Subject: New indoor flyer for next year's range

We are injection moulders with our own toy brand and hand assembly benches. We would like you to design a hand-controlled flying robot toy: an armoured robot figure that flies indoors without a remote control. The child holds a hand under it and it rises; take the hand away and it sinks. Children break or lose remotes, and our retailers want a toy that works straight from the box.

We plan 200,000 a year. The figure should stand 80 to 100 mm from sole to crown, to suit our other characters. The whole toy, with everything that moves, must stay inside an upright cylinder 190 mm across and 180 mm high, and weigh no more than 40 g.

It runs on one 3.7 V lithium cell and hovers on about 4 W for about 8 minutes. It must still climb when the cell is half empty, and recharge within an hour from a 5 V USB lead. It should notice a hand 150 mm below its feet.

It will hit walls, fingers and furniture. Whatever spins must give way when it strikes something, and the toy must survive a fall of 1.5 m onto a hard floor. It has to pass EN 71-1 and EN 62115.

We aim at a factory cost of 7 US dollars, cell included. Our tools open in one straight line, with straight side pins at most, so please avoid anything that needs collapsing or unscrewing cores. Assembly is by hand, with small presses and screwdrivers. Metal parts and electronics we buy in.

# The design

## What hovering demands

Mass decides everything else. I open with a budget of 30 g; the pieces as sized come to about 34 g: shells and armour 14.2, frames and gears 2.9, motor 4.9, cell 4.1, board, sensor, wires and screws 2.6, two rotor heads 5.7. That is 0.34 N of lift.

A 170 mm disc has 0.0227 m². Ideal hover power is 0.34^1.5 / √(2 × 1.2 × 0.0227) = 0.85 W. I allow about twice that at the rotors: 6.1 mN m in all at 2,550 rpm, or 1.6 W. The other load cases are a blade strike, and a fall: 0.034 × 9.81 × 1.5 = 0.5 J.

## How to fly inside a 190 mm circle

| Layout | At the limit | Verdict |
|---|---|---|
| Four rotors | 79 mm each, 19,500 mm² together; 21% more ideal power than one 190 mm disc; four motors | loses on run time and cost |
| One rotor and a tail rotor | a 40 mm tail rotor leaves 150 mm for the main one; 27% more ideal power, and a boom on the figure | loses |
| Two coaxial rotors, two motors | two of full size bring the toy to about 39 g; two smaller ones still need a second driver | loses on cost |
| Two coaxial rotors, one motor | torques cancel through gears | chosen |

The cost aim points the same way: one motor and a few moulded gears instead of a second motor and its driver. The rotors sit 41.7 mm apart over the head and sweep 170 mm, which leaves 10 mm a side.

## One motor, two directions

Direct drive fails: the rotors need 6.1 mN m, and an 8.5 x 20 mm coreless motor bears 1.2 continuously. An 8-tooth pinion on a 56-tooth gear gives 7 to 1. With 85% efficiency the motor gives 6.1 / (7 × 0.85) = 1.03 mN m at 17,850 rpm.

The 56-tooth gear sits on a 1.2 mm shaft to the upper rotor. Two 14-tooth idlers carry the motion to an equal gear on a 2 mm tube, which turns the lower rotor. Three meshes make the speeds equal and opposite. The idlers are one piece, used both ways up, so each meets only its own main gear and its partner.

All bearings but the motor's own are plain moulded bores, again for cost. The tube runs in 16.9 mm of the upper frame's chimney with 0.12 mm of play. The shaft runs in the lower hub and in a blind bore of the lower frame. Lift passes through the gear hubs into the upper frame.

## Staying level without electronics

A gyro with servos would add parts, mass and cost. Instead each rotor carries a weighted flybar, 42° behind its blades. Two links make the blade holder follow it. The holder rocks on the hub and can also teeter 6° each way; without that freedom it could not follow both links.

The weights stand 43.5 mm from the mast. The flybar's ring snaps over the hub's trunnions, so it needs no pin or screw.

## Blades that give way

Each blade swings on a 2 mm post and folds 90° either way when it strikes. In flight it pulls itself straight: about 0.55 g at 46 mm and 3,000 rpm gives 2.5 N, or 0.8 MPa of shear in the post. Blades are 0.7 mm PP, pitched about 24° at the widest chord and 17° at the tip.

The flybars' arms fold too. A plain 1.6 mm rod would have to bend under a sideways blow, so 12 mm from the mast each arm narrows to an upright film, 0.3 mm thick, 3.2 mm high and 1.8 mm long. Folded by 90° it curves to a radius of 1.8 / (π / 2) = 1.15 mm, which clears the arm's half width of 0.9 mm and stretches the PP by 0.15 / 1.15 = 13%; film hinges bear that. The film yields at about 35 MPa and so resists with 35 × 3.2 × 0.3² / 4 = 2.5 N mm, and the spin at 3,000 rpm with 6, so about 0.3 N at the weight, 31.5 mm further out, folds it. In flight 0.7 N pulls it straight, or 0.8 MPa, and up and down it is stronger than the rod.

## Balance inside the chest

The centre of mass must lie near the mast. The motor stands 9.7 mm behind it (4.9 × 9.7 = 48 g mm). The cell lies 7.4 mm in front (4.1 × 7.4 = 30 g mm), and chest, fists and toes supply the rest. I estimate 0.7 mm of error.

The lower frame holds the motor, the feet of shaft and idler axles, board and cell. Its web carries a blow on the mast to two bosses in the chest, and the cell is taped to the face of that web, not under it.

## Seeing the hand, and the wiring

A 940 nm emitter and a 38 kHz receiver look down through the left sole, where no leg blocks their view. A black holder keeps stray light between them down. Ten wires run to three plugs of two, three and five poles, so that none is easily taken for another. None crosses a moving joint.

The cell is 0.15 Ah. Charging at 0.27 A is 1.8C, so I specify a 2C grade with a thermistor; charging at 1C would already take the whole hour. Its protection opens at 2.5 A, which the cell's and motor's plugs and wires are specified to bear. Switch, socket and motor vents face the back.

## Materials and tools

At 200,000 a year nearly everything is moulded. Hollow bodies are split into halves or left open on one side, because our tools cannot collapse a core. Right arms, fists and shoulder plates use mirrored tools.

| Pieces | Material | Process | Why, or what it asks of the shape |
|---|---|---|---|
| Front and rear shell | PP, metallised | moulded | 0.7 mm walls, 0.8 in the collars and beside the backpack; relief with draft |
| Arms, fists, sensor holder | HIPS, the arms metallised | moulded | 0.8 mm walls; takes solvent cement |
| Shoulder plates | ABS, metallised | moulded | open on the inner side |
| Blades, flybars, sleeve | PP | moulded | tough, light, springs over trunnions; flybars gated at the ring, so that the melt runs through their films |
| Holder bases, caps | ABS | moulded | parted at the seam or through the balls |
| Hubs, links, main gears | acetal | moulded | bores drawn on straight pins; the links' slit cups strip off their core |
| Idlers, pinion | PA6 | moulded | gates kept off running faces |
| Upper frame | PA6 | moulded | one pin forms the whole tube bearing |
| Lower frame | PA6-GF30 | moulded | creeps less than plain PA6 round the warm motor, which a rib of the rear shell keeps from dropping |
| Shaft | 420 stainless | cut, turned, knurled, hardened | thinner gear seat passes the bearings |
| Tube | 301 stainless | cut, turned, knurled | the same |
| Board | FR4 | etched, reflowed | follows the chest |

PP is chosen for the shells because ABS at equal wall is 17% heavier (1.05 against 0.90 g/cm³).

Bought complete: motor, cell, foam tape, switch, USB socket, plugs and their headers, emitter, receiver, hood, two 1 x 10 mm axles and ten 1.4 x 4 mm screws.

## Putting it together

1. Press each hub on its shaft or tube; close base and cap round it with the blades between. Snap flybar and links on the lower head, and slide the sleeve on the upper head's shaft.
2. Press the two axles into the upper frame, pass the tube down through it and press on the tube's gear from below; then fit the inner shaft, one idler, the shaft's gear and the other idler.
3. Fit and stake the lower frame, push in the motor, add board, cell and plugs, and snap on the upper flybar and its links.
4. Lay drive, sensor and arms in the front shell. Close the rear shell with four screws and cement on the shoulder plates.

Four screws open the back to the board and motor. The cell lies beyond the frame, so reaching it means lifting out the arms and the drive.

## Check against the brief

| Target | Verdict |
|---|---|
| 190 x 180 mm cylinder | met: 170 mm across; 163 mm high, about 168 with the upper flybar at its stop |
| Figure 80 to 100 mm | met: 90 mm |
| 40 g | met by the budget: about 34 g, 4 g over my own opening figure |
| 3.7 V, about 4 W | to be tested; estimate 1.13 A × 3.7 V = 4.2 W |
| About 8 minutes | to be tested; 0.15 Ah / 1.13 A, controller included, = 8.0 minutes, with no reserve for climbs. If samples fall short, the cell must grow |
| Climbs on half a cell | to be tested; estimated lift 1.25 times the weight |
| Recharge in an hour | to be tested; 0.15 / 0.27 = 33 minutes plus the taper |
| Hand at 150 mm | to be tested |
| Whatever spins gives way | met by the sums above for blades and flybar arms, which fold 90° each way, and a flybar also tilts 15°. Not shown for the blade holders, whose ends turn 17 mm from the mast and don't fold: their blow on a finger has to be worked out and tested, and the ends made softer if it is too hard. Knocks on running samples must still show that the films last |
| 1.5 m fall, EN 71-1, EN 62115 | to be tested |
| Straight-opening tools, hand assembly | met: straight pulls and pins, with the links' cups stripped off their cores; presses, screws, snaps and cement, if emitter and receiver are bought with their wires and hood already on |
| 7 dollars | not costed; one motor, moulded bearings and passive flybars serve it, but bought parts, moulding and bench time have to be priced before release |

These weak spots stay open until the tests named there are passed:

- **Stability.** I expect a slow swing of about 9°. The first samples need a flight test before tools are hardened; if the swing grows, the flybars' weights or their 42° must change.
- **Blade contact.** With the lower flybar at its 15° stop the top of its weight stands 14.3 mm above its pivot. An upper blade reaches 8.9 mm below its rotor's level there: 2.4 when level, 4.6 from teetering 6° and 1.9 from the holder's rocking 12°. Play takes about 1.6 mm, which makes 24.8 mm. Rotors 33.7 mm apart would leave 33.7 - 10.8 = 22.9 mm for it, and a start while steeply tilted, or a hard knock, could make them touch. At 41.7 mm there are 30.9 mm, so about 6 mm stay free with every tilt at its stop. Knocks on running samples must show that bent blades and flybars stay clear too, and falls that the longer shaft stays straight.
- **Motor heat.** Full lift at 3,000 rpm takes (3,000 / 2,550)² × 1.03 = 1.4 mN m, above the continuous rating, so climbs must be short. The controller drops to hovering power after 3 s and lets the motor cool there for 6 s before the next climb: √((3 × 1.4² + 6 × 1.03²) / 9) = 1.17 mN m against the 1.2 it bears, too close to call on estimated torques. A heating test with the toy held fast has to settle both times; if the motor runs too hot, climbs must be shorter or the pauses longer.
- **Idlers.** They run nylon on nylon where they meet each other, and depend on grease. An endurance run has to show their wear; if it is too great, the second idler must be moulded in acetal, and the tube's gear, which it drives, in nylon.

Please hold the release of the model that follows until samples with the folding flybars, this rotor spacing and the limit on climbing power have been flown.

design.py (build123d, millimetres) builds the pieces and their assembly, and ends with product, the parts list, where each made piece names the folder of its shop programs. Its other words: bodies: what moves as one, the first standing still; joins: how the copies of a body hold; joints: a tree, each at 0 in the pose drawn; holds_by: the pair that keeps a setting, or hand, or load; stops: copies that meet at the end of a range; loops: pins that close a linkage; couples: gears, screws, belts and cables; cables: drawn only; order: each copy with the way it comes from, and how far; show: about six seconds of the product at work; yearly: how many are made in a year; spec: the ratings, loads, sizes and flows of such a product; drives: what moves each axis; balances: it walks, flies, swims or balances. Part 1 of 3:

FILE: design.py
"""Hand-controlled flying robot toy: an armoured figure under two coaxial rotors that one motor turns."""

import math
from bisect import bisect
from functools import cache
from itertools import accumulate

from build123d import *


FRONT, BACK = -1, 1
WALL, LIMB_WALL = 0.7, 0.8
STOUT_WALL = 0.8  # of the collars, and of the back that holds the screws and the socket
DRAFT = 1
SHUT_OFF = 3.5  # lean of a window where the mould's halves meet
SOLE_DRAFT = 0.6
LEAD_IN, FLARE = 0.3, 0.2  # a bore's mouth: so long, and so much wider a side
PRESS, PIN_PRESS = 0.05, 0.03  # a moulded bore is so much under the steel that it grips: a knurled seat, a smooth pin
PLAY, MAST_PLAY, GEAR_PLAY = 0.2, 0.12, 0.06  # in moulded pivots, in the mast's bearings, and in those that set a mesh
UP = (Align.CENTER, Align.CENTER, Align.MIN)

# ---------------------------------------------------------------- the figure's form
# Rows: z, x from, x to, depth to the front, depth to the back, fullness (2 is an ellipse, 4 nearly square)
HEAD = [(71.5, -3.5, 3.5, 12, 5, 2), (74.5, -6, 6, 15, 7, 1.9), (77.5, -7.6, 7.6, 16, 8, 1.9), (81, -8.2, 8.2, 14.4, 8.4, 2), (84, -8, 8, 12.3, 8.2, 2.1), (86.6, -7.2, 7.2, 9.5, 7.4, 2.2), (88.7, -5.4, 5.4, 5.9, 5.7, 2.2), (89.8, -3.2, 3.2, 3.2, 3.2, 2)]
EAR = [(79, 5, 8.8, 2.6, 3.4, 3), (82, 5, 9, 3.2, 4.2, 3), (85, 4.5, 8.5, 3, 3.8, 3), (87.2, 4, 7.3, 1.6, 2.2, 2.5)]
CHEST = [(50.2, -9, 9, 6.4, 7.6, 2.6), (51.6, -11.6, 11.6, 10.2, 10, 2.6), (53.6, -14.2, 14.2, 13.8, 11, 2.6), (57, -16.2, 16.2, 15.8, 11.3, 2.6), (62, -18.2, 18.2, 16.4, 11.5, 2.7), (68, -19, 19, 15.8, 11.5, 2.8), (72, -18.8, 18.8, 14, 11.5, 2.8), (76, -17.2, 17.2, 10.4, 10.5, 2.8), (79, -14.8, 14.8, 6.6, 8.5, 2.6), (80.6, -11, 11, 3.6, 5, 2.5)]
COLLAR = [(71, 6.5, 17, 10, 7.5, 3), (75, 6.5, 17.2, 10.8, 8.8, 3), (78, 6.5, 17, 8.4, 7.8, 3), (80.5, 7, 16, 5.2, 5.8, 3), (82, 9.4, 14.4, 2.4, 3.2, 2.5)]
PECTORAL_BASE, PECTORAL_SKEW = 8, -0.3
PECTORAL = [(54.6, 3, 10, 4.5, 0, 2.5), (56, 1.8, 12.5, 8.3, 0, 2.6), (58.5, 1, 15, 10.2, 0, 2.8), (62, 0.8, 16.6, 10.5, 0, 3), (66, 1, 17.4, 9.8, 0, 3.2), (70, 2.2, 17.3, 8.3, 0, 3.2), (73, 4.5, 16.6, 6.2, 0, 3), (75.3, 7.5, 14.6, 3, 0, 2.5)]
BACKPACK = [(50.5, -10.2, 10.2, 0, 12.2, 4.5), (52.6, -13, 13, 0, 14.8, 5.5), (56, -14, 14, 0, 15.4, 6), (65, -14.2, 14.2, 0, 15.4, 6), (73, -14, 14, 0, 15.2, 6), (76, -12.8, 12.8, 0, 13.8, 5), (78.4, -9.6, 9.6, 0, 10.8, 4)]
COWL = [(49, -4.4, 4.4, 0, 14.2, 4), (50.6, -5.8, 5.8, 0, 15.7, 4), (54, -6.4, 6.4, 0, 16.4, 4), (71, -7, 7, 0, 16.6, 4), (74.6, -6, 6, 0, 15.6, 4), (77.2, -4.4, 4.4, 0, 11.6, 4)]  # over the motor
PELVIS = [(36.7, -3.7, 3.7, 4.8, 8, 3.4), (38, -4.5, 4.5, 5.9, 8.9, 3.4), (40.2, -4.8, 4.8, 6.4, 9, 3.2), (43, -5.2, 5.2, 6.7, 8.9, 2.8), (46.5, -6.8, 6.8, 7, 8.6, 2.6), (50, -9.4, 9.4, 8, 8.6, 2.8), (54, -10.4, 10.4, 9.5, 8.8, 3)]
HIP_JOINT = [(37.2, 2.6, 10.4, 1.6, 2, 5), (38.4, 2.2, 10.8, 3.2, 4.4, 5), (41.4, 2.2, 10.8, 4.2, 5.8, 5), (44.6, 2.2, 10.8, 3, 4.8, 5), (46, 2.6, 10.4, 1.4, 2.4, 5)]
HIP = [(38.8, 7, 17.4, 5.9, 10, 3.6), (42, 6.7, 16.9, 5.1, 11.4, 3.6), (45.5, 6.4, 16, 3.7, 11.9, 3.6), (48, 6.6, 15.1, 2.6, 11.4, 3.4), (49.3, 7.5, 13.9, 1.8, 9.8, 3)]
THIGH = [(23, 9.2, 18.4, 5.4, 4.2, 3.6), (29, 8.6, 18.2, 6.4, 4.8, 3.6), (33, 8, 17.6, 6.1, 6.6, 3.6), (37, 7.6, 16.9, 5.3, 8.6, 3.6), (41.5, 7.4, 16.1, 4.3, 10.2, 3.6)]
CALF = [(9.5, 9.2, 20.8, 4.6, 6.8, 2.7), (13, 7.4, 22.4, 6, 8.9, 2.7), (17, 6.7, 22.9, 6.8, 9.9, 2.7), (21, 7.1, 22.3, 6.7, 9.5, 2.7), (24.3, 8.1, 20.5, 6.1, 6.9, 2.7), (26.5, 9.9, 17.6, 4.4, 3.2, 2.7)]
ANKLE = [(0, 7.1, 23.8, 6, 13.8, 2.7), (2, 6.5, 24.5, 7.6, 14.3, 2.6), (5, 6.4, 24.6, 9.4, 13.6, 2.6), (8.5, 6.8, 23.9, 10.8, 11.8, 2.5), (11, 7.7, 22.7, 8.7, 9.7, 2.5), (14, 9.3, 20.7, 4.2, 6.6, 2.5)]
SOLE_X, SOLE_VENT = 15.4, (6.3, 15.2, 12)  # in the right sole: half width, reach to the front and to the back
SOLE_PAD = (14, 1.6)  # it thickens the left sole under the sensor
TOE_SLOPE = 18
TOE = [(0, 7.7, 23, 17.7, 0, 2.8), (3.5, 7.5, 23.2, 18, 0, 2.8), (8.2, 8.4, 22.2, 17.3, 0, 2.7)]
INSTEP = [(0, 8.2, 22.5, 17.1, 0, 2.7), (2.6, 8.5, 22.1, 16.5, 0, 2.7), (4.6, 8.9, 21.5, 14.4, 0, 2.8), (7, 9.2, 21.2, 10.8, 0, 3), (9, 10, 20.4, 6, 0, 3)]
# Knee cap: z, half width of its face, depth of its face, half width at its foot
KNEE_X, KNEE_FOOT = 13.7, 3
KNEE = [(17.8, 1.3, 7.4, 2.2), (24.7, 1.9, 10.5, 4.4), (27, 1.6, 9.6, 3.6), (28.6, 1.2, 7.4, 2.4)]
BADGE_AT, BADGE_FACING, BADGE_D, BADGE_BOSS_D = (15.4, -15.2, 67.2), (0.66, -0.74, 0.1), 7, 3.8
BUTTON_AT, BUTTON_D, BUTTON_RING_D, BUTTON_RING_RISE = (0, -16.5, 60.7), 2.4, 3.4, 0.3

# Armour in relief, as outlines (x, z) seen from the front or the back
CREST = [[(0, low), (foot, low), (top, high), (0, high)] for low, high, foot, top in ((77.4, 84.1, 1.1, 1.3), (85.6, 86.6, 1.4, 1.4), (88, 89.2, 1.5, 1.5))]
CHEEK_RIBS = [[(4, 78), (4.6, 77.6), (6.4, 81.2), (5.8, 81.5)], [(4.6, 76.2), (5.2, 75.8), (7.4, 80.2), (6.9, 80.6)]]
JAW = [(0, 76.8), (3, 77.2), (4.6, 80.6), (6.2, 82.4), (10, 80), (10, 73), (0, 70)]
CHIN_BARS = [[(0, z), (2, z + 0.3), (2, z + 1.1), (0, z + 0.8)] for z in (73.7, 75.2)]
BREAST_Y = [(0, 66.2), (1.3, 66.2), (2.6, 68.6), (8.6, 75.8), (7.6, 76.8), (2.2, 72.6), (0, 71.8)]
BREAST_BARS = [[(0, z), (1.3, z), (1.3, z + 1.2), (0, z + 1.2)] for z in (62.8, 64.5)]
FLANK_RIBS = [[(11.6, 53.8), (13, 53.8), (17.2, 60.4), (16.6, 61.6)]]
PECTORAL_PLATES = [[(3.2, 68.2), (7, 67.6), (10.6, 69.8), (14, 73.4), (13, 74.4), (8.4, 74.4)], [(3, 56.3), (3, 57), (9.6, 57.6), (10.1, 57), (9.2, 55.7), (8.4, 55.8), (8.8, 56.8)],
                   [(2.6, 57.8), (2.6, 58.4), (11.4, 60.5), (14.2, 63), (14.7, 62.5), (11.8, 59.7)]]
PECTORAL_TOP = [[(6.2, 70.8), (8, 71.2), (12.2, 73.9), (8.8, 73.9)]]
COLLAR_RIBS = [[(x, 76), (x + 1.5, 76), (x + 1.9, 81), (x + 0.6, 81)] for x in (9.4, 12.4)]
BELLY_PLATES = [[(0, 49), (1.8, 49), (3.6, 51.2), (2.4, 51.6), (1.3, 50.1), (0, 50.1)], [(0, 45.8), (1.4, 45.8), (2.1, 46.7), (1.5, 47.7), (0, 47.7)], [(0, 38), (1.3, 38), (2.3, 43.6), (1.6, 44.8), (0, 44.8)]]
BELLY_BAR = [[(3, 47.2), (6.2, 51), (4.9, 51.4), (2.3, 48.2)]]
HIP_PLATE = [[(10, 39.4), (14.4, 39.4), (12.8, 47.4), (9.4, 47.4)], [(15.2, 39.6), (16.4, 39.6), (14.8, 46.6), (13.8, 46.6)]]
THIGH_PLATE = [[(11.4, 29.4), (15.4, 29.4), (14.4, 38), (10.2, 38)], [(16.2, 29.4), (17.4, 29.4), (16.4, 36.2), (15.4, 36.2)]]
SHIN_PLATE = [[(12.4, 15.8), (15.2, 15.8), (16.8, 18), (17.6, 23), (10, 23), (10.8, 18)]]
CALF_RIBS = [[(x, 14), (x + 1.2, 14), (x + 1.2, 22.5), (x, 22.5)] for x in (9.2, 11.4, 17.2, 19.4)]
HEEL_RIBS = [[(x, 1.5), (x + 1.2, 1.5), (x + 1.2, 10), (x, 10)] for x in (9.6, 12.2, 17.4, 20)] + [[(14.8, 8), (16, 8), (16, 13), (14.8, 13)]]
ANKLE_RIM = [[(7.7, 6.2), (8.4, 8), (10.6, 9.4), (20.2, 9.4), (22.4, 8), (23.3, 6.2), (22.5, 6.2), (21.8, 7.4), (19.9, 8.5), (10.9, 8.5), (9, 7.4), (8.5, 6.2)]]
TOE_RIBS = [[(SOLE_X + way * (x + dx), z) for dx, z in ((0, 0.8), (0.8, 0.8), (1.6, top), (0.8, top))] for x, top in ((2.8, 2.4), (4.8, 3)) for way in (1, -1)]

# Arm: its halves part ARM_Y behind the mast
ARM_Y = 1.5
UPPER_ARM = [(58.8, 22.2, 31.4, 4, 6.2, 3), (61, 20.8, 31.6, 4.8, 6.6, 2.8), (65, 19.6, 30.6, 5.4, 6.4, 2.6), (70, 19.5, 29, 5.6, 5.6, 2.5), (73, 19.5, 27, 4.6, 4.6, 2.4), (75, 20.2, 24.4, 2.6, 2.6, 2.2)]
ELBOW = [(52.5, 23.4, 31.4, 3.2, 5.4, 3), (56.5, 23, 31.9, 3.5, 5.7, 3), (61.5, 22.8, 30.2, 3.1, 5.2, 3)]
FOREARM = [(38, 22.6, 30.4, 5.2, 3.6, 3), (41.5, 22, 31.5, 6.3, 5.6, 3.2), (45, 21.8, 32, 6.7, 7.6, 3.2), (50, 22, 32.2, 6.4, 8.3, 3.2), (53.5, 22.5, 32, 5.1, 7.6, 3), (55.5, 23.8, 30.8, 2.6, 4.8, 2.8)]
GUARD = [(41.3, 28, 32.2, 3, 4.4, 3), (43, 27.5, 33.3, 4.4, 6, 3.5), (49, 27.5, 33.5, 4.5, 6.6, 3.5), (53.5, 27.5, 33.3, 3.9, 6.4, 3.5), (55.9, 28, 32.3, 2.4, 4.6, 3)]
CUFF_NOTCH = [(23.4, 36), (29.4, 36), (29, 42), (27.6, 44), (24.8, 44), (23.6, 42)]
CUFF_RIMS = [[(22.7, 40), (22.8, 43), (24.4, 45.3), (27.6, 45.3), (28.7, 44.1), (30.6, 46.1), (31, 45.4), (29.3, 43.4), (30, 42.2), (30.2, 40)]]
ELBOW_RIB, GUARD_RIB = [[(25.4, 54), (26.2, 54), (25.2, 59.4), (24.4, 59.4)]], [[(31.8, 43.6), (32.4, 43.6), (32.4, 53.6), (31.8, 53.6)]]
ARM_OPENING = [(24.6, 48.4), (30, 48.4), (30, 54), (29.4, 60.8), (24.6, 60.8), (25.2, 55)]  # the arms are hollow-backed, for lightness
WRIST_ROOM = (26.4, 38.4, 5.6, 2)  # in the cuff's back: x, z, width, height
WRIST_X, WRIST_Z, WRIST_TURN = 25.6, 41, 19
WRIST_RIBS, WRIST_RIB_T, WRIST_PEG_D, WRIST_PEG_FOOT, WRIST_PEG_TOP = (44.6, 46.8), 0.9, 3.4, 39.5, 47.3
CUFF_RIB = (24, 40.3, 5)  # behind the foot of the wrist peg: x, z, width

# Fist, about its wrist peg; its palm lies PALM inside the peg
PALM = 1.8
FIST = [(-16.8, -8.6, -4.8, 3, 0, 2.4), (-15.2, -10, -2.8, 4.4, 0, 2.5), (-12, -10.6, -0.6, 5.9, 0, 2.6), (-8, -10.2, 2, 6.9, 0, 2.8), (-5, -8.8, 3, 6.7, 0, 2.8), (-3.4, -7.2, 1.6, 5.6, 0, 2.6)]
WRIST = [(-6, -7, 1, 5.4, 0, 3.4), (-2.5, -6.6, 1.2, 5.8, 0, 3.4), (0.5, -6.1, 1, 5.5, 0, 3.4), (2.4, -4.8, 0.2, 4.2, 0, 3)]
WRIST_CORE = [(-7, -5.9, -1.2, 4.2, 0, 3), (-3, -5.8, -1.6, 4.8, 0, 3), (0.3, -5.2, -2.4, 4.4, 0, 3)]
PALM_LINE = [(0.3, -30), (0.3, -4.4), (PALM, -2.6), (PALM, 20)]  # height and z of the open side
FINGER_SLANT, FINGER_W = 24, 3.5
# Thumb and fingers, slanted: place across, then z and height at each joint
FINGERS = [(-6.5, [(-7.4, 5.4), (-11.2, 5.2), (-15, 4)]), (-4.2, [(-6.6, 7.2), (-11, 7.2), (-15, 6.1), (-19, 4)]), (-1.2, [(-6, 7.5), (-10.8, 7.4), (-14.9, 6.3), (-19.2, 4.1)]), (1.8, [(-5.2, 7.1), (-9.8, 7), (-13.8, 5.8), (-17.4, 3.9)]), (4.2, [(-3.6, 5.4), (-8, 5.2)])]

# Shoulder plate, about the foot of its rim
SHOULDER_AT, SHOULDER_LEAN = (30, 0, 61.8), 35
DOME = [(0, -3.6, 3.6, 5.4, 0, 2.3), (1.5, -6.2, 6.2, 7.8, 0, 2.3), (5, -8.8, 8.8, 10.6, 0, 2.2), (11, -10.2, 10.2, 12, 0, 2.2), (17, -9.4, 9.4, 10.6, 0, 2.2), (21.5, -7.2, 7.2, 7.6, 0, 2.2), (24.4, -4, 4, 4, 0, 2.3)]
HORN = [(3.6, -1.2, 1.8, 9, 0, 2.2), (10, -2.8, 3.4, 12.7, 0, 2), (17, -4.6, 3.2, 12.5, 0, 2), (23, -5.5, 1.6, 10.3, 0, 2.1), (28.5, -6, -1.2, 7.7, 0, 2.5), (32.5, -6.2, -3.4, 5.6, 0, 3), (34, -5.8, -4.2, 4.2, 0, 3)]
HORN_ROOM = [(12, -1.6, 1.8, 9.6, 0, 2), (17, -3.4, 2, 11.2, 0, 2), (21, -4.1, 1, 9.9, 0, 2), (24.6, -4.5, -0.4, 8.4, 0, 2.1), (29, -4.9, -2.7, 6.2, 0, 2.3)]
RIM_LINE = [(2.6, -20), (2.6, -1), (1, 4), (0.3, 11), (0.4, 23.6), (3.2, 25.4), (2.8, 45)]
SHOULDER_WALL, RIM_BAND, RIM_RISE = 1, 2.4, 0.3
KEEL_RIBS = [[(-5.6, 20.6), (-5.9, 15), (-7.3, 9), (-4.4, 4.2), (-5.4, 2.6), (-4.8, 2.3), (-3.6, 4.2), (-6.6, 9.1), (-5.3, 14.9), (-5, 20.6)],
             *[[(x, 5), (x + 0.5, 5), (x + 0.7, 9), (x + 0.5, 14), (x, 14), (x + 0.2, 9)] for x in (-3.9, -2.7)]]
SHOULDER_PEG_AT, SHOULDER_PEG, SHOULDER_PEG_CORE, SHOULDER_PEG_END = 11, (3.8, 5), (1.6, 2.8), 2.2  # a box section

# Fastenings of the shells
SCREW_D, SHORT_SCREW, SCREW_HEAD = 1.4, 4, (2.7, 1.16)
PILOT_D, CLEAR_D, BOSS_D, WELL_D, WELL_FLOOR = 1.1, 1.6, 2.9, 3.1, 0.9
RIB_T, KEEPER_H = 0.8, 1.6  # keepers are ribs that hold the motor up and the sensor down
CHEST_SCREW, CALF_SCREW = (14.8, 66), (14.9, 17)
TAB_R, TAB_LENGTH, TAB_H, TAB_T = 2.5, 6.6, 8, 3.5  # of the arms
EAR_T, ARM_SLOT_X, ARM_SLOT_LENGTH = 0.9, 18.6, 4.2
SPIGOT_END, SPIGOT_HOLE_D = TAB_T - 0.1, BOSS_D + PLAY  # the chest's bosses reach through the gearbox's ears and the arms' tabs
PIN_D, PIN_LENGTH, POST_D = 1.1, 1.5, 2.7
VENT_W, VENT_PITCH = 1.6, 2.8
VENT_ROWS = [((-1, 0, 1), 58.4, 11, 14.6), ((-3, -2, 2, 3), 67.6, 5.4, 13.6), (range(-3, 4), 74.4, 3.6, 11.4)]  # places, z, height, depth of their foot
HEAD_PIN, FOOT_PIN, ARM_PINS = (4.8, 84), (23.1, 5), [(26, 63)]
FOOT_SLOT, CALF_CLEAR_D = 0.5, 1.8  # the legs' sockets are slots and their screw holes coarse, as the shells shrink a little unlike

# ---------------------------------------------------------------- rotors
LOWER_Z, UPPER_Z = 101.2, 142.9  # so far apart that an upper blade clears the lower flybar with every tilt at its stop
LOWER_TURN, UPPER_TURN = 9.5, 38.5
FLYBAR_RISE, FLYBAR_ANGLE = 10.8, 42
HUB_D, HUB_FOOT, UPPER_HUB_TOP, LOWER_HUB_TOP = 3.6, 4.2, 13.3, 14.5
HUB_COLLAR, HUB_PAD = (4, 3.9, 0.6), (1.8, 4.2, 8.2)  # diameter, foot and height; width, foot and top
TRUNNION_D, HOLDER_TRUNNION, FLYBAR_TRUNNION, TRUNNION_ROOT_D = 1.2, 3.4, 2.8, 2
BARB = 0.3  # so far a flybar's ring catches under each trunnion
TEETER, SEAT_ROOM = 6, 0.2  # a holder teeters so many degrees, so that its blades follow the flybar; the room under its trunnions
TRUNNION_SPLAY = (90 - FLYBAR_ANGLE) / 2
SHAFT_DEPTH, TUBE_DEPTH = 10.4, 9  # in the hubs
SLEEVE_D, SLEEVE_BELLY_D, SLEEVE_GAP = 3, 3.3, 0.25
HOLDER_W, HOLDER_END_R, HOLDER_BLOCK_R = 8, 2.9, 8.8
HOLDER_BOTTOM, HOLDER_FLOOR, HOLDER_SEAM, HOLDER_TOP = -1.5, -0.5, 1.3, 2.9
BASE_OPENING, CAP_OPENING = (HUB_D + 0.3, 5.1), (5, 5.3)
SEAT_SLOPE = math.tan(math.radians(TEETER))  # seats and tongues open away from the hub, and lie flat on the trunnions as stops
TONGUE_ROOM = (BASE_OPENING[0] + CAP_OPENING[0]) / 2 * SEAT_SLOPE - SEAT_ROOM
HOLDER_SCREW_X, HOLDER_SCREW_Z, SPIGOT_FOOT = 6.4, -1.2, -0.2
CAP_RIM, TRAY_DEPTH, TRAY_FROM = 0.9, 0.6, 3.6
BASE_POCKET, POCKET_X = (6, 5.6), 7.6  # round each screw, and open toward the blade
BLADE_X, BLADE_POST_D = 14.2, 2
STUD, SPARE_STUD, SPARE_D = (0.9, 6.4), (-2.1, 4.4), 1.4  # along and across the blades
BALL_D, NECK_D, CUP_D, CUP_MOUTH, CUP_SLIT = 1.7, 1, 3.4, 1.58, (1, 1)
LINK_LENGTH, CUP_R = FLYBAR_RISE, BALL_D / 2 + 0.06
RING, RING_OPENING, RING_H = (6.8, 6.4), (5.4, 5), 3.2  # long thin cheeks, which spring over the trunnions
RING_STOP_GAP, RING_STOP_W = 4.6, 1  # a pad in each end of the opening meets the hub
PIVOT_EDGE = 0.2  # chamfer at the pivot holes' mouths
ROD_D, WEIGHT_X, WEIGHT_D, WEIGHT_H = 1.6, 43.5, 9, 5.4
FOLD_X, FOLD_EYE, FOLD_GAP, FOLD_T = 12, (6, 3.2), 2.4, 0.3  # a flybar's arms fold sideways on upright films: place, length and height of the eye round each, its gap, the film's thickness
LOOP_W, LOOP_T, LOOP_OPENING, LOOP_KNEE, LOOP_TOP = 2.4, 1.4, 4, 5.4, 9.3
BLADE_T, ROOT_R = 0.7, 2.6
# Blade plan: x, y toward the leading edge, corner radius
BLADE_PLAN = [(BLADE_X, ROOT_R, 0), (17.6, ROOT_R, 1), (19.6, 5.2, 1.5), (81, 4.2, 6), (86, -2.4, 1.5), (29, -11.2, 4), (23.5, -4.6, 7), (18, -ROOT_R, 2), (BLADE_X, -ROOT_R, 0)]
# Blade sections: x, height of the back at y = 0, its slope, its camber, thickness
BLADE_ROWS = [(10, 1.25, 0, 0, 1.7), (17.5, 1.25, 0, 0, 1.7), (20.5, 2.7, 0.34, 0.017, BLADE_T), (88, 2.7, 0.32, 0.017, BLADE_T)]
BLADE_CHORD = (-14, 8)

# ---------------------------------------------------------------- drive
MODULE, PRESSURE_ANGLE, DEDENDUM = 0.3, 20, 1.35
PINION_TEETH, MAIN_TEETH, IDLER_TEETH, PINION_SHIFT = 8, 56, 14, 0.4
# Addendum in modules, and thinning; the teeth are long, so that each mesh keeps a contact ratio over 1 with its centres 0.14 too far apart
PINION_TOOTH, MAIN_TOOTH, IDLER_TOOTH = (0.9, 0.02), (1.15, 0.05), (1.05, 0.05)
MOTOR_Y = MODULE * ((PINION_TEETH + MAIN_TEETH) / 2 + PINION_SHIFT)
IDLER_RADIUS = MODULE * (MAIN_TEETH + IDLER_TEETH) / 2
IDLER_ANGLE = math.degrees(math.asin(MODULE * IDLER_TEETH / 2 / IDLER_RADIUS))
IDLERS = [(IDLER_RADIUS * math.cos(math.radians(IDLER_ANGLE)), way * IDLER_RADIUS * math.sin(math.radians(IDLER_ANGLE))) for way in (-1, 1)]
MOTOR_D, MOTOR_LENGTH, MOTOR_SHAFT_D, MOTOR_SHAFT_LENGTH = 8.5, 20, 1, 4  # coreless motor, size 8520
COIL_D, COIL_LENGTH, COIL_Z, SHAFT_INSIDE = 7, 14.4, -16, 18.5
PLATE_T, FRAME_Z, DECK_Z, THRUST_Z, FLOAT = 0.8, 70.8, 78, 71.8, 0.1
MOTOR_END = FRAME_Z - MOTOR_LENGTH
GEAR_W, GEAR_HUB_D, GEAR_RIM_R, SPOKES, SPOKE_W, SPOKE_R = 1.2, 3.6, 7.1, 5, 1.2, 4.6
PINION_W, PINION_COLLAR_D, PINION_COLLAR, PINION_GAP = 2.5, 2.6, 0.6, 0.5  # the gap keeps its gate off the motor
SHAFT_GEAR_HUB, TUBE_GEAR_HUB = (0.3, 1.6), (0.8, 0.4)  # below and above the teeth
SHAFT_GEAR_Z = THRUST_Z + FLOAT + SHAFT_GEAR_HUB[0]
TUBE_GEAR_Z = SHAFT_GEAR_Z + GEAR_W + SHAFT_GEAR_HUB[1] + FLOAT + TUBE_GEAR_HUB[0]
TUBE_THRUST_Z = TUBE_GEAR_Z + GEAR_W + TUBE_GEAR_HUB[1] + FLOAT
IDLER_W, IDLER_LENGTH, IDLER_HUB_D, IDLER_FLOAT, GATE_SINK = 3.2, 5.3, 2.6, 0.15, 0.5
AXLE_D, AXLE_LENGTH, AXLE_Z = 1, 10, 70.3
PILLAR_X, PILLAR_D, PEG_D, STAKE = 13.8, 2.3, 1.5, (1.3, 1, 0.7)  # a stake's head: radius at its foot and top, height
MOTOR_SOCKET_D, MOTOR_SOCKET_DEPTH, MOTOR_PRESS, MOTOR_LEAD_IN, PINION_HOLE_D = 10, 5.6, 0.08, 0.6, 3.6
END_VENT_D, END_VENT_X = 1.6, 3.1  # over the motor's front face
FOOT_BOSS_D, SPINE_DEPTH = 2.8, 2.4  # the spine is a rib from the mast to the motor
EAR_REACH, DECK_REACH = CHEST_SCREW[0] + TAB_R, PILLAR_X + PILLAR_D / 2 + 0.3
# The web carries a blow on the mast to the ears, and the cell on its face: half of its outline, under the plate
WEB = [(0, 0), (EAR_REACH - 0.1, 0), (EAR_REACH - 0.2, -6.2), (16, -7.3), (13.4, -7.3), (11.4, -4.6), (7.6, -4.6), (5, -10.6), (0, -10.6)]
LOWER_PLATE = [(-EAR_REACH, -1.5), (8.2, -1.5), (9.2, -3.7), (11.6, -3.7), (14.6, -1.5), (EAR_REACH, -1.5), (EAR_REACH, 0.4), (11.6, 3.7), (6, 3.7), (4, 7), (-4, 7), (-6, 3.7), (-9.2, 3.7), (-10.2, 1.5), (-15, 1.5), (-EAR_REACH, 0.4)]
UPPER_PLATE = [(-DECK_REACH, -1.5), (0, -2.7), (11.2, -3.8), (DECK_REACH, -1.6), (DECK_REACH, 1.6), (11.2, 3.8), (0, 2.7), (-DECK_REACH, 1.5)]
# A rib on the upper plate carries the lift from the chimney to the pillars; it stays low under the shells' collars
DECK_RIB_REACH, DECK_RIB_KNEE, DECK_RIB_H, DECK_GUSSET_H = 11.5, 7, 0.7, 3
# The gear seats of shaft and tube are thinner, so that their knurls pass the bearings without touching
SHAFT_D, SHAFT_SEAT_D, SHAFT_SEAT, SHAFT_EDGE, SHAFT_Z = 1.2, 1.1, 5, 0.2, 70.3
SHAFT_LENGTH = UPPER_Z - HUB_FOOT + SHAFT_DEPTH - SHAFT_Z
TUBE_D, TUBE_WALL, TUBE_EDGE, TUBE_Z = 2, 0.25, 0.1, TUBE_GEAR_Z - TUBE_GEAR_HUB[0]
TUBE_SEAT_D, TUBE_SEAT = 1.9, TUBE_THRUST_Z - FLOAT - TUBE_Z
TUBE_LENGTH = LOWER_Z - HUB_FOOT + TUBE_DEPTH - TUBE_Z
CHIMNEY_D, CHIMNEY_TOP, CHIMNEY_NECK_D, NECK_TOP = 3.9, 90.3, 3.2, 94.5

# ---------------------------------------------------------------- electrics
BOARD_T, BOARD_R, BOARD_Y, BOARD_Z = 0.8, 1, 3.5, 60
# On the board, seen from the front of the figure; socket and switch are on its back
BOARD_HALF = [(0, 7.9), (2, 7.9), (4, 10.6), (10.8, 10.6), (12.3, 0), (12.2, -5.9), (7.2, -9.4), (4.6, -13.7), (0, -13.7)]
BOARD_HOLES = [(-7.3, 8.6), (7.3, 8.6)]
FRONT_REST, FRONT_REST_W, BACK_REST, REST_D = (-11.4, -4.9), 2, (-7, -2.5), 1.4  # they bear the push and pull of the charging plug
USB_AT, USB = (-9.9, -2.5), (7.5, 2.5, 5)  # USB Micro-B socket: 6.9 x 1.85 inside
RECESS, RECESS_Y = (-5.6, 63.3), 10.4  # in the backpack's corner, for the plug's grip: its inner and upper face, and its floor
SWITCH_AT, SWITCH, KNOB, THROW = (9.6, -1.4), (8.6, 3.6, 3.5), (1.5, 1.5, 9), 2
SOCKETS = {"motor": ((-4.6, -6.9), 2), "cell": ((5, -6.9), 3), "sensor": ((0, -11.4), 5)}  # 1.25 mm pitch; no plug fits another's socket
POLE, SOCKET_W, SOCKET_H, PLUG_H, PLUG_LENGTH, PLUG_GRIP = 1.25, 3.4, 4.2, 5.7, 4, 0.04
CELL, CELL_END, CELL_Z, CELL_R = (17, 10, 15), (2, 7, 11), 62.9, 2  # the pouch, and the protection board that is folded on its end
TAPE, TAPE_Z = (10, 1.5, 8), 64.4
SENSOR_Z, SENSOR_PITCH, SNOUT_W, SNOUT_LENGTH = 0.9, 4.4, 4.7, 0.8  # on the left sole
TRAY_FLOOR, TRAY_TOP, LUG, EMITTER_SEAT = 2, 3, (2.4, 1.2), 5
EMITTER_D, EMITTER_FLANGE, EMITTER_LEGS, SHRINK_WALL = 3, (3.8, 1), 2.5, 0.3
RECEIVER, LENS_R, LENS_OFFSET, LEAD_SPAN = (4, 5, 2.5), 1.5, 1, 6.6  # IRM-H638T
EMITTER_Y, LENS_Y = -SENSOR_PITCH / 2, SENSOR_PITCH / 2
RECEIVER_Y = LENS_Y + LENS_OFFSET


# ================================================================ sculpting
def profile(rows, count=120):
    """Rows at even steps, on curves that pass through the given ones and never overshoot them."""
    steps = [math.hypot(b[0] - a[0], max(abs(v - u) for u, v in zip(a[1:5], b[1:5]))) for a, b in zip(rows, rows[1:])]
    rates = [[(v - u) / h for u, v in zip(a, b)] for a, b, h in zip(rows, rows[1:], steps)]
    slopes = [rates[0], *([2 * p * q / (p + q) if p * q > 0 else 0 for p, q in zip(a, b)] for a, b in zip(rates, rates[1:])), rates[-1]]
    run, out = [0, *accumulate(steps)], []
    for i in range(count + 1):
        k = min(bisect(run, run[-1] * i / count), len(steps)) - 1
        t, h = (run[-1] * i / count - run[k]) / steps[k], steps[k]
        out.append([(1 + 2 * t) * (1 - t) ** 2 * a + t * (1 - t) ** 2 * h * p + t * t * (3 - 2 * t) * b + t * t * (t - 1) * h * q for a, b, p, q in zip(rows[k], rows[k + 1], slopes[k], slopes[k + 1])])
    return out


def arch(z, x0, x1, depth, fullness, side, tilt, skew):
    """Half a section: it leaves the parting face with draft and rises to its depth."""
    lean, points = min(depth * math.tan(math.radians(2 * DRAFT)), (x1 - x0) / 6), []
    for k in range(13):
        c, s = math.cos(k * math.pi / 12), math.sin(k * math.pi / 12) if 0 < k < 12 else 0
        size = (abs(c) ** fullness + s ** fullness) ** (1 / fullness)
        c, s = c / size, s / size
        points.append(Vector((x0 + x1) / 2 + ((x1 - x0) / 2 - lean * s) * (c + skew * (1 - c * c)), side * depth * s, z + tilt * depth * s))
    ways = [Vector(-lean, way * side * depth, way * tilt * depth) * (math.pi / 12) for way in (1, -1)]
    return Edge.make_spline(points, ways, parameters=list(range(13)), scale=False)


def inner_fullness(fullness, outer, inner):
    """A room is squarer than its body, so that the wall is no thicker in the corners; each is given by half width and depth."""
    (a, b), (c, d) = outer, inner
    corner = (2 * a * b * 2 ** (-1 / fullness) - math.hypot((a - c) * b, (b - d) * a)) / (c * b + d * a)
    return min(max(fullness, -math.log(2) / math.log(min(corner, 0.9))), 1.2 * fullness)


def body(rows, side, wall=0, ends=(DRAFT, DRAFT), skew=0):
    """The half of a sculpted body on that side of y = 0; with wall, the room inside it, or, if negative, the body grown so much. ends: the slope of its foot and top."""
    fine, depth = profile(rows), 3 if side == FRONT else 4
    low, high, arches = fine[0][0], fine[-1][0], []
    for row in fine[::10]:
        share = (row[0] - low) / (high - low)
        z, sizes = row[0] + wall * (1 - 2 * share), [-row[1], row[2], row[depth]]
        if wall:
            near = [(r, math.sqrt(max(wall ** 2 - (r[0] - z) ** 2, 0))) for r in fine if abs(r[0] - z) <= abs(wall) + 1e-6]
            sizes = [min(way * r[i] - d for r, d in near) if wall > 0 else max(way * r[i] + d for r, d in near) for i, way in ((1, -1), (2, 1), (depth, 1))]
        tilt = math.tan(math.radians(ends[0])) * (1 - share) - math.tan(math.radians(ends[1])) * share
        half = (sizes[0] + sizes[1]) / 2
        fullness = inner_fullness(row[5], (half + wall, sizes[2] + wall), (half, sizes[2])) if wall > 0 else row[5]
        arches.append(arch(z, -sizes[0], sizes[1], sizes[2], fullness, side, tilt, skew))
    hide = Shell.make_loft([Wire([a]) for a in arches]).faces()[0]
    rails, mouths = [[e for e in hide.edges() if (abs((e @ 0.5).Y) < 1e-3) == flat] for flat in (True, False)]
    chords = [Edge.make_line(e @ 0, e @ 1) for e in mouths]
    return Solid(Shell([hide, Face(Wire(rails + chords)), *(Face(Wire([e, c])) for e, c in zip(mouths, chords))]))


def prism(outline, wide_y, narrow_y, draft=DRAFT, true_y=None):
    """An outline (x, z) drawn along y with draft; it has its size at true_y."""
    corners = [Vector(x, 0, z) for x, z in outline]
    edges = list(zip(corners, corners[1:] + corners[:1]))
    turn = sum((a.cross(b) for a, b in edges), Vector()).normalized()
    normals = [(b - a).cross(turn).normalized() for a, b in edges]
    mitres = [(n + m) / (1 + n.dot(m)) for n, m in zip(normals, normals[-1:] + normals)]
    slope = math.tan(math.radians(draft)) * math.copysign(1, wide_y - narrow_y)
    wide, narrow = [[c + m * slope * (y - (wide_y if true_y is None else true_y)) + Vector(0, y, 0) for c, m in zip(corners, mitres)] for y in (wide_y, narrow_y)]
    return Solid(Shell([Face(Wire.make_polygon(ring)) for ring in (wide, narrow, *([wide[k - 1], wide[k], narrow[k], narrow[k - 1]] for k in range(len(wide))))]))


def post(at, d, wide_y, narrow_y, draft=0.6, slot=0):
    """A round post or core pin along y at (x, z), d across at its narrow end; slot draws it out along z."""
    length = abs(narrow_y - wide_y)
    plane = Plane((at[0], wide_y, at[1]), x_dir=(0, 0, 1), z_dir=(0, narrow_y - wide_y, 0))
    wide = d + 2 * length * math.tan(math.radians(draft))
    if slot:
        with BuildPart() as part:
            for height, size in ((0, wide), (length, d)):
                with BuildSketch(plane.offset(height)):
                    SlotCenterToCenter(slot, size)
            loft(ruled=True)
        return part.solid()
    return Solid.make_cone(wide / 2, d / 2, length, plane) if draft else Solid.make_cylinder(d / 2, length, plane)


def rectangle(x, z, w, h):
    return [(x - w / 2, z - h / 2), (x + w / 2, z - h / 2), (x + w / 2, z + h / 2), (x - w / 2, z + h / 2)]


def whole(half):
    """A symmetric outline from its half, which starts and ends on the middle line."""
    return half[1:-1] + [(-x, z) for x, z in half[1:-1][::-1]] if half[0][1] == half[1][1] and half[-1][1] == half[-2][1] else half + [(-x, z) for x, z in half[1:-1][::-1]]


def both(outlines):
    return [[(way * x, z) for x, z in outline] for outline in outlines for way in (1, -1)]


def relief(rows, side, rise, outlines, foot, **form):
    """Plates that stand by rise on a body; their edges reach down to the depth foot."""
    grown = body(rows, side, -rise, **form)
    top = max(r[3 if side == FRONT else 4] for r in rows) + 2
    return [s for outline in outlines for s in (grown & prism(outline, side * foot, side * top, true_y=side * (foot + top) / 2)).solids()]


def open_side(line, reach=40):
    """All that lies behind a curved rim, given as (height, z)."""
    points = [(-reach, -h, z) for h, z in line] + [(-reach, reach, line[-1][1]), (-reach, reach, line[0][1])]
    return Solid.extrude(Face(Wire.make_polygon(points)), (2 * reach, 0, 0))


def mirrored(shape, about=Plane.YZ):
    return shape.mirror(about)


# ================================================================ shells
def knee_cap(wall=0):
    rows = KNEE if not wall else [(z + wall * way, face - wall / 2, depth - 1.1 * wall, foot - 1.3 * wall) for (z, face, depth, foot), way in zip(KNEE, (1.5, 0, -0.3, -1.2))]
    foot_y = -KNEE_FOOT + wall
    return Solid.make_loft([Wire.make_polygon([(KNEE_X - foot, foot_y, z + lean), (KNEE_X - face, -depth, z), (KNEE_X + face, -depth, z), (KNEE_X + foot, foot_y, z + lean)]) for (z, face, depth, foot), lean in zip(rows, (-0.6, 0, 0, 0.6))], ruled=True)


def badge(wall=0):
    with BuildPart() as disc:
        for d, proud, depth in [(BADGE_D - 2.5 * wall, -1.1 * wall, 6)] if wall else [(BADGE_D, 0, 7), (BADGE_BOSS_D, 0.4, 1.6)]:
            face = Plane(Vector(BADGE_AT) + Vector(BADGE_FACING) * proud, z_dir=BADGE_FACING)
            add(Solid.make_loft([Wire.make_circle(d / 2, face), Wire.make_circle(d / 2 + 0.2, face).translate((0, depth, 0))], ruled=True))
    return disc.part


def recess(wall=0):
    """What is left out of the backpack's right lower corner, so that the charging plug reaches its socket."""
    inner, top = (face + wall for face in RECESS)
    return prism([(-17, 48), (inner, 48), (inner, top), (-17, top)], 18, RECESS_Y - wall, true_y=RECESS_Y)


@cache
def leg(side, wall=0):
    """The left leg's half, or the room in it."""
    with BuildPart() as limb:
        add(body(ANKLE, side, wall, ends=(SOLE_DRAFT, DRAFT)))
        for rows in (CALF, THIGH, HIP, HIP_JOINT):
            add(body(rows, side, wall))
        if side == FRONT:
            add(body(TOE, side, wall, ends=(SOLE_DRAFT, TOE_SLOPE)))
            if not wall:
                add(relief(HIP, side, 0.4, HIP_PLATE, 1.5) + relief(THIGH, side, 0.4, THIGH_PLATE, 2) + relief(CALF, side, 0.5, SHIN_PLATE, 3))
                add(relief(ANKLE, side, 0.3, ANKLE_RIM, 2) + relief(TOE, side, 0.3, TOE_RIBS, 9, ends=(SOLE_DRAFT, TOE_SLOPE)))
            add(body(INSTEP, side, wall, ends=(SOLE_DRAFT, DRAFT)))
            add(knee_cap(wall))
        elif not wall:
            add(relief(CALF, side, 0.3, CALF_RIBS, 3) + relief(ANKLE, side, 0.3, HEEL_RIBS, 3))
    return limb.part


@cache
def figure(side, wall=0):
    """The front or back of head, trunk and legs, or the room in it."""
    with BuildPart() as trunk:
        add(body(CHEST, side, wall and (STOUT_WALL if side == BACK else wall)))
        for rows in (HEAD, PELVIS):
            add(body(rows, side, wall))
        for rows in (COLLAR,) if wall else (COLLAR, EAR):
            left = body(rows, side, wall and STOUT_WALL)
            add([left, mirrored(left)])
        if side == BACK:
            add(body(BACKPACK, side, wall))
            add(body(COWL, side, wall))
            add(recess(wall), mode=Mode.SUBTRACT)
        else:
            pectoral = body(PECTORAL, side, wall, skew=PECTORAL_SKEW)
            if not wall:
                pectoral = pectoral.fuse(*relief(PECTORAL, side, 0.35, PECTORAL_PLATES, 2, skew=PECTORAL_SKEW))
                pectoral = pectoral.fuse(*relief(PECTORAL, side, 0.65, PECTORAL_TOP, 2.5, skew=PECTORAL_SKEW))
            pectoral = pectoral.translate((0, -PECTORAL_BASE, 0))
            add([pectoral, mirrored(pectoral), badge(wall), mirrored(badge(wall))])
        if not wall:
            add(relief(HEAD, side, 0.4, [whole(part) for part in CREST], 2))
            add(relief(COLLAR, side, 0.4, COLLAR_RIBS, 2) + [mirrored(s) for s in relief(COLLAR, side, 0.4, COLLAR_RIBS, 2)])
        if not wall and side == FRONT:
            add(relief(HEAD, side, 0.55, [whole(JAW)], 2.2))
            add(relief(HEAD, side, 0.85, both(CHEEK_RIBS), 3))
            add(relief(HEAD, side, 0.95, [whole(bar) for bar in CHIN_BARS], 11))
            add(relief(CHEST, side, 0.7, [whole(o) for o in (BREAST_Y, *BREAST_BARS)], 7))
            add(relief(CHEST, side, 0.4, both(FLANK_RIBS), 2))
            add(relief(PELVIS, side, 0.5, [whole(o) for o in BELLY_PLATES] + both(BELLY_BAR), 4))
            add(post(BUTTON_AT[::2], BUTTON_RING_D, -14, BUTTON_AT[1] - BUTTON_RING_RISE, draft=DRAFT))
            with Locations(BUTTON_AT):
                Sphere(BUTTON_D / 2, rotation=(90, 0, 0))
        add([leg(side, wall), mirrored(leg(side, wall))])
    return trunk.part


def pairs(at):
    return [(way * at[0], at[1]) for way in (1, -1)]


def on_board(at):
    """A place on the board as (x, z) of the figure."""
    return at[0], BOARD_Z + at[1]


def pins(places):
    """Locating pins that stand out of a front half."""
    return [post(at, PIN_D - 0.1, -0.5, PIN_LENGTH, draft=2) for at in places]


def pin_posts(places, side, reach, slot=0):
    """The posts that carry the pins, or their sockets."""
    if side == FRONT:
        return [post(at, PIN_D + 0.6, -reach, 0.5) for at in places]
    return [post(at, POST_D, reach, -0.5, slot=slot) - post(at, PIN_D - 0.2, -1, 14, slot=slot) for at in places]


def keeper(side, x, foot, reach):
    """A rib from the wall to y = reach."""
    return prism(rectangle(x, foot + KEEPER_H / 2, RIB_T, KEEPER_H), side * 18, reach, draft=0.6, true_y=reach)


def spigots(foot):
    """The bosses of the chest screws, from y = foot."""
    tip = SPIGOT_END - LEAD_IN
    return [post(at, BOSS_D, foot, tip) + post(at, BOSS_D - LEAD_IN * 2 * math.tan(math.radians(30)), tip, SPIGOT_END, draft=30) - post(at, PILOT_D, TAB_T, SPIGOT_END - 6, 0) for at in pairs(CHEST_SCREW)]


def board_rests(foot, toward_wall=0):
    """The ribs before the charging socket and the switch, from y = foot."""
    x, z = on_board(FRONT_REST)
    return [prism(rectangle(*at, FRONT_REST_W + toward_wall, RIB_T), foot, BOARD_Y, draft=0.6, true_y=BOARD_Y) for at in pairs((x - toward_wall / 2, z))]


def shell_pins(side):
    """What stands out of a shell's parting face."""
    return pins(pairs(HEAD_PIN) + pairs(FOOT_PIN)) + spigots(0) + board_rests(0) if side == FRONT else []


def shell_bosses(side):
    """What stands inside a shell."""
    bosses = pin_posts(pairs(HEAD_PIN), side, 14) + pin_posts(pairs(FOOT_PIN), side, 14, FOOT_SLOT)
    if side == FRONT:
        bosses += spigots(-18) + [prism(rectangle(*at, RIB_T, 2 * TAB_R - 0.4), -18, -EAR_T, draft=0.6, true_y=-EAR_T) - post(at, PILOT_D, 0, SPIGOT_END - 6, 0) for at in pairs(CHEST_SCREW)]
        bosses += [post(at, BOSS_D, -18, 0.5) - post(at, PILOT_D, 1, -4.5, 0) for at in pairs(CALF_SCREW)]
        bosses += [*board_rests(-18, toward_wall=4), keeper(side, SOLE_X, SENSOR_Z + TRAY_TOP + FLOAT, EMITTER_Y - SNOUT_W / 2 - 0.3)]
        bosses += [prism(rectangle(SOLE_X, 0, *SOLE_PAD), -18, 0.5, draft=SOLE_DRAFT, true_y=0)]
    else:
        bosses += [post(at, WELL_D + 2 * WALL, 14, TAB_T) for at in pairs(CHEST_SCREW)] + [post(at, WELL_D + 2 * WALL, 14, -0.5) for at in pairs(CALF_SCREW)]
        bosses += [post(on_board(BACK_REST), REST_D, RECESS_Y, BOARD_Y + BOARD_T), keeper(side, 0, MOTOR_END - 0.25 - KEEPER_H, MOTOR_Y + 1.6)]
        bosses += [keeper(side, SOLE_X, SENSOR_Z + TRAY_FLOOR + RECEIVER[2] + FLOAT, RECEIVER_Y + 1)]
    return bosses


def shell_windows(side):
    """Screw wells, windows, and the vents over the motor and the lights; all open outward."""
    if side == FRONT:
        return []
    wells = [post(at, WELL_D, 18, top + WELL_FLOOR) + post(at, d, top + 2, top, 0) for screw, top, d in ((CHEST_SCREW, TAB_T, CLEAR_D), (CALF_SCREW, 0, CALF_CLEAR_D)) for at in pairs(screw)]
    openings = [(rectangle(*on_board(USB_AT), USB[1] + 0.7, USB[0] + 0.7), RECESS_Y - 1.2), (rectangle(*on_board(SWITCH_AT), KNOB[1] + 0.8, KNOB[0] + THROW + 0.8), 13.4)]
    openings += [(rectangle(k * VENT_PITCH, z, VENT_W, h), y) for places, z, h, y in VENT_ROWS for k in places]
    return wells + [prism(outline, 18, y, draft=SHUT_OFF, true_y=y) for outline, y in openings]


def shell_notches(side):
    """Notches in the rim: for the sensor in the left sole, the chimney and the arms, and a vent in the right sole."""
    with BuildPart() as notches:
        width = SNOUT_W + PLAY
        reach = (width + SENSOR_PITCH) / 2 + 0.05
        with BuildSketch() as soles:
            with Locations((SOLE_X, 0)):
                Polygon((width / 2 + 0.25, -side), (width / 2 - 0.12, side * reach), (0.12 - width / 2, side * reach), (-width / 2 - 0.25, -side), align=None)
            fillet([v for v in soles.vertices() if abs(v.Y) > 1.5], 2.3)
            with Locations((-SOLE_X, 0)):
                Ellipse(SOLE_VENT[0], SOLE_VENT[1 if side == FRONT else 2])
        extrude(amount=3, both=True)
        add(prism(rectangle(0, WALL / 2, 4 * SOLE_X, 4), -side * 0.5, side * 15.5, draft=SHUT_OFF), mode=Mode.INTERSECT)
        with Locations((0, 0, HEAD[-1][0] - 2)):
            Cylinder(CHIMNEY_D / 2 + 0.07, 4, align=UP)
        if side == BACK:
            add([prism(rectangle(way * ARM_SLOT_X, CHEST_SCREW[1], ARM_SLOT_LENGTH, TAB_H + PLAY), -1, TAB_T + 0.1, draft=SHUT_OFF, true_y=TAB_T) for way in (1, -1)])
    return notches.solids()


@cache
def shell_room(side):
    with BuildPart() as room:
        add(figure(side, WALL))
        add(shell_bosses(side), mode=Mode.SUBTRACT)
    return room.part


def shell(side):
    with BuildPart() as half:
        add(figure(side))
        add(shell_room(side), mode=Mode.SUBTRACT)
        add(shell_notches(side) + shell_windows(side), mode=Mode.SUBTRACT)
        if side == FRONT:
            add(shell_pins(side))
    return half.part


def make_front_shell():
    return shell(FRONT)


def make_rear_shell():
    return shell(BACK)


# ================================================================ arms, fists and shoulder plates
SHOULDER_PLACE = Pos(SHOULDER_AT) * Rot(0, -SHOULDER_LEAN, 0) * Rot(0, 0, 90)
FIST_PLACE = Pos(WRIST_X, ARM_Y, WRIST_Z) * Rot(0, 0, 90 - WRIST_TURN) * Pos(0, PALM, 0)


def along_shoulder_peg(width, low, high):
    """An outline (x, z) in the arm, between two heights on the shoulder plate's peg."""
    corners = [(SHOULDER_PLACE * Pos(0, -h, SHOULDER_PEG_AT + way * width / 2)).position for h, way in ((low, -1), (high, -1), (high, 1), (low, 1))]
    return [(c.X, c.Z) for c in corners]

@cache
def arm(side, wall=0):
    """Half of the left arm, or the room in it."""
    with BuildPart() as limb:
        for rows in (UPPER_ARM, ELBOW, FOREARM, GUARD):
            add(body(rows, side, wall))
        seat = along_shoulder_peg(SHOULDER_PEG[1] + 1.8, SHOULDER_PEG_END - LIMB_WALL, SHOULDER_PEG_END + 3)
        pocket = along_shoulder_peg(SHOULDER_PEG[1] - 0.2, SHOULDER_PEG_END + 0.2, SHOULDER_PEG_END + 4)
        if wall:
            ribs = [prism(rectangle(WRIST_X, z, WRIST_PEG_D + 1, WRIST_RIB_T), -side * 0.5, side * 10, draft=-0.6) for z in WRIST_RIBS]
            ribs += [prism(rectangle(*CUFF_RIB, WRIST_RIB_T), -0.5, 10, draft=-0.6)] if side == BACK else []
            add(ribs + pin_posts(ARM_PINS, side, 10), mode=Mode.SUBTRACT)
            add(prism(seat, -side * 0.5, side * 10, draft=-0.6) - prism(pocket, -side, side * 11, draft=0.6, true_y=0), mode=Mode.SUBTRACT)
        else:
            add(prism(seat, 0, side * (SHOULDER_PEG[0] / 2 + 0.9)))
            if side == FRONT:
                add(relief(FOREARM, side, 0.3, CUFF_RIMS, 2) + relief(ELBOW, side, 0.3, ELBOW_RIB, 2) + relief(GUARD, side, 0.25, GUARD_RIB, 2))
            with BuildSketch(Plane.XZ):
                with Locations(CHEST_SCREW):
                    Circle(TAB_R)
                    half = [(-TAB_R / 2, TAB_R * 0.8), (TAB_R, TAB_H / 2), (TAB_LENGTH, TAB_H / 2)]
                    Polygon(*[(x, -z) for x, z in half], *half[::-1], align=None)
            extrude(amount=ARM_Y if side == FRONT else ARM_Y - TAB_T)
    return limb.part


def arm_windows(side):
    return [post(CHEST_SCREW, SPIGOT_HOLE_D, side * 3, 0, 0), prism(CUFF_NOTCH, -9, 0, draft=SHUT_OFF, true_y=0) if side == FRONT else prism(ARM_OPENING, 9, 2, draft=SHUT_OFF, true_y=6)]


def arm_notches(side):
    """Seats of the two pegs, and room for the wrist."""
    notches = [Solid.make_cylinder(WRIST_PEG_D / 2 + 0.03, WRIST_PEG_TOP - WRIST_PEG_FOOT, Plane((WRIST_X, 0, WRIST_PEG_FOOT))),
               prism(along_shoulder_peg(SHOULDER_PEG[1] + 0.2, SHOULDER_PEG_END, SHOULDER_PEG_END + 4), -side * 0.5, side * (SHOULDER_PEG[0] / 2 + 0.06), draft=0)]
    return notches + ([prism(rectangle(*WRIST_ROOM), -0.5, 1.8, draft=SHUT_OFF)] if side == BACK else [])


@cache
def arm_half(side):
    with BuildPart() as half:
        add(arm(side))
        add(arm(side, LIMB_WALL), mode=Mode.SUBTRACT)
        add(arm_notches(side) + arm_windows(side), mode=Mode.SUBTRACT)
        if side == FRONT:
            add(pins(ARM_PINS))
    return half.part


def other_hand(part, about=Plane.YZ):
    with BuildPart() as twin:
        mirror(part, about=about)
    return twin.part


def make_left_arm_front():
    return arm_half(FRONT)


def make_left_arm_back():
    return arm_half(BACK)


def make_right_arm_front():
    return other_hand(arm_half(FRONT))


def make_right_arm_back():
    return other_hand(arm_half(BACK))


def wrist_peg():
    return Solid.make_cylinder(WRIST_PEG_D / 2, WRIST_PEG_TOP - WRIST_PEG_FOOT, Plane((0, -PALM, WRIST_PEG_FOOT - WRIST_Z)))


def knuckle(x, upper, lower):
    """One length of a finger, between two joints."""
    (z1, h1), (z0, h0), r = upper, lower, FINGER_W / 2
    rows = [(z0 - 0.3, x - r + 0.7, x + r - 0.7, h0 - 0.9, 0, 3), (z0 + 0.9, x - r, x + r, h0 + 0.3 * (h1 - h0) + 0.2, 0, 3.4), (z1 - 0.9, x - r, x + r, h1 + 0.1, 0, 3.4), (z1 + 0.3, x - r + 0.6, x + r - 0.6, h1 - 0.7, 0, 3)]
    return body(rows, FRONT).rotate(Axis.Y, FINGER_SLANT)


@cache
def fist_skin():
    with BuildPart() as fist:
        add(body(FIST, FRONT))
        add(body(WRIST, FRONT))
        for x, joints in FINGERS:
            add([knuckle(x, upper, lower) for upper, lower in zip(joints, joints[1:])])
    return fist.part


@cache
def fist_room():
    """The hollows of palm, wrist and fingers."""
    with BuildPart() as room:
        add(body(FIST, FRONT, LIMB_WALL))
        add(body(WRIST_CORE, FRONT))
        r = FINGER_W / 2 - LIMB_WALL
        for x, joints in FINGERS[1:4]:
            ends = [(joints[-1][0] + 0.9, joints[-1][1] + 0.1), *joints[-2:0:-1], (joints[0][0] - 0.9, joints[0][1] - 0.2)]
            add(body([(z, x - r, x + r, h - LIMB_WALL - 0.3, 0, 3) for z, h in ends], FRONT).rotate(Axis.Y, FINGER_SLANT))
    return room.part


@cache
def make_left_fist():
    with BuildPart() as fist:
        add(fist_skin())
        add(fist_room(), mode=Mode.SUBTRACT)
        add(open_side(PALM_LINE), mode=Mode.SUBTRACT)
        add(wrist_peg())
    return fist.part


def make_right_fist():
    return other_hand(make_left_fist())


def shoulder_peg():
    outside = prism(rectangle(ARM_Y, SHOULDER_PEG_AT, *SHOULDER_PEG), -13, -SHOULDER_PEG_END, draft=0.6, true_y=-SHOULDER_PEG_END - 1.5)
    return outside - prism(rectangle(ARM_Y, SHOULDER_PEG_AT, *SHOULDER_PEG_CORE), 0, -14, draft=0.6, true_y=-SHOULDER_PEG_END)


@cache
def shoulder_skin():
    with BuildPart() as plate:
        add(body(DOME, FRONT))
        add(body(DOME, FRONT, -RIM_RISE) & open_side([(h + RIM_BAND, z) for h, z in RIM_LINE[:-2]] + [(RIM_BAND, RIM_LINE[-1][1])]))
        add(body(HORN, FRONT))
        add(relief(DOME, FRONT, 0.3, KEEL_RIBS, 3.4))
    return plate.part


@cache
def shoulder_room():
    with BuildPart() as room:
        add(body(DOME, FRONT, SHOULDER_WALL))
        add(body(HORN_ROOM, FRONT))
        add(shoulder_peg(), mode=Mode.SUBTRACT)
    return room.part


@cache
def make_left_shoulder_plate():
    with BuildPart() as plate:
        add(shoulder_skin())
        add(shoulder_room(), mode=Mode.SUBTRACT)
        add(open_side(RIM_LINE), mode=Mode.SUBTRACT)
    return plate.part


def make_right_shoulder_plate():
    return other_hand(make_left_shoulder_plate())


# ================================================================ rotor heads; hand 1 turns anticlockwise (upper), -1 clockwise (lower)
def stud_places(hand, at=STUD):
    return [(way * at[0], -way * hand * at[1]) for way in (1, -1)]


def ball_stud(plane, reach):
    """A ball at the plane's origin, on a neck and a cone that reach back along its z."""
    neck, r = math.sqrt(BALL_D ** 2 - NECK_D ** 2) / 2, BALL_D / 2
    with BuildPart() as stud:
        with BuildSketch(Plane(plane.origin, x_dir=plane.z_dir, z_dir=(0, 0, 1))):
            with BuildLine():
                ThreePointArc((-r, 0), (0, r), (neck, NECK_D / 2))
                Polyline((neck, NECK_D / 2), (neck + 0.3, NECK_D / 2), (2.3, 0.95), (reach, 0.95), (reach, 0), (-r, 0))
            make_face()
        revolve(axis=Axis(plane.origin, plane.z_dir))
    return stud.part


def hub_bore(hand):
    """The seat of the shaft in the upper hub; the seat of the tube and the shaft's bearing in the lower."""
    d, depth = (SHAFT_D, SHAFT_DEPTH) if hand > 0 else (TUBE_D, TUBE_DEPTH)
    r, foot, bearing = (d - PRESS) / 2, -HUB_FOOT, (SHAFT_D + MAST_PLAY) / 2
    end = [(0, foot + depth)] if hand > 0 else [(bearing, foot + depth), (bearing, LOWER_HUB_TOP), (0, LOWER_HUB_TOP)]
    with BuildPart() as bore:
        with BuildSketch(Plane.XZ):
            Polygon((0, foot), (r + LEAD_IN, foot), (r, foot + LEAD_IN), (r, foot + depth), *end, align=None)
        revolve(axis=Axis.Z)
    return bore.part
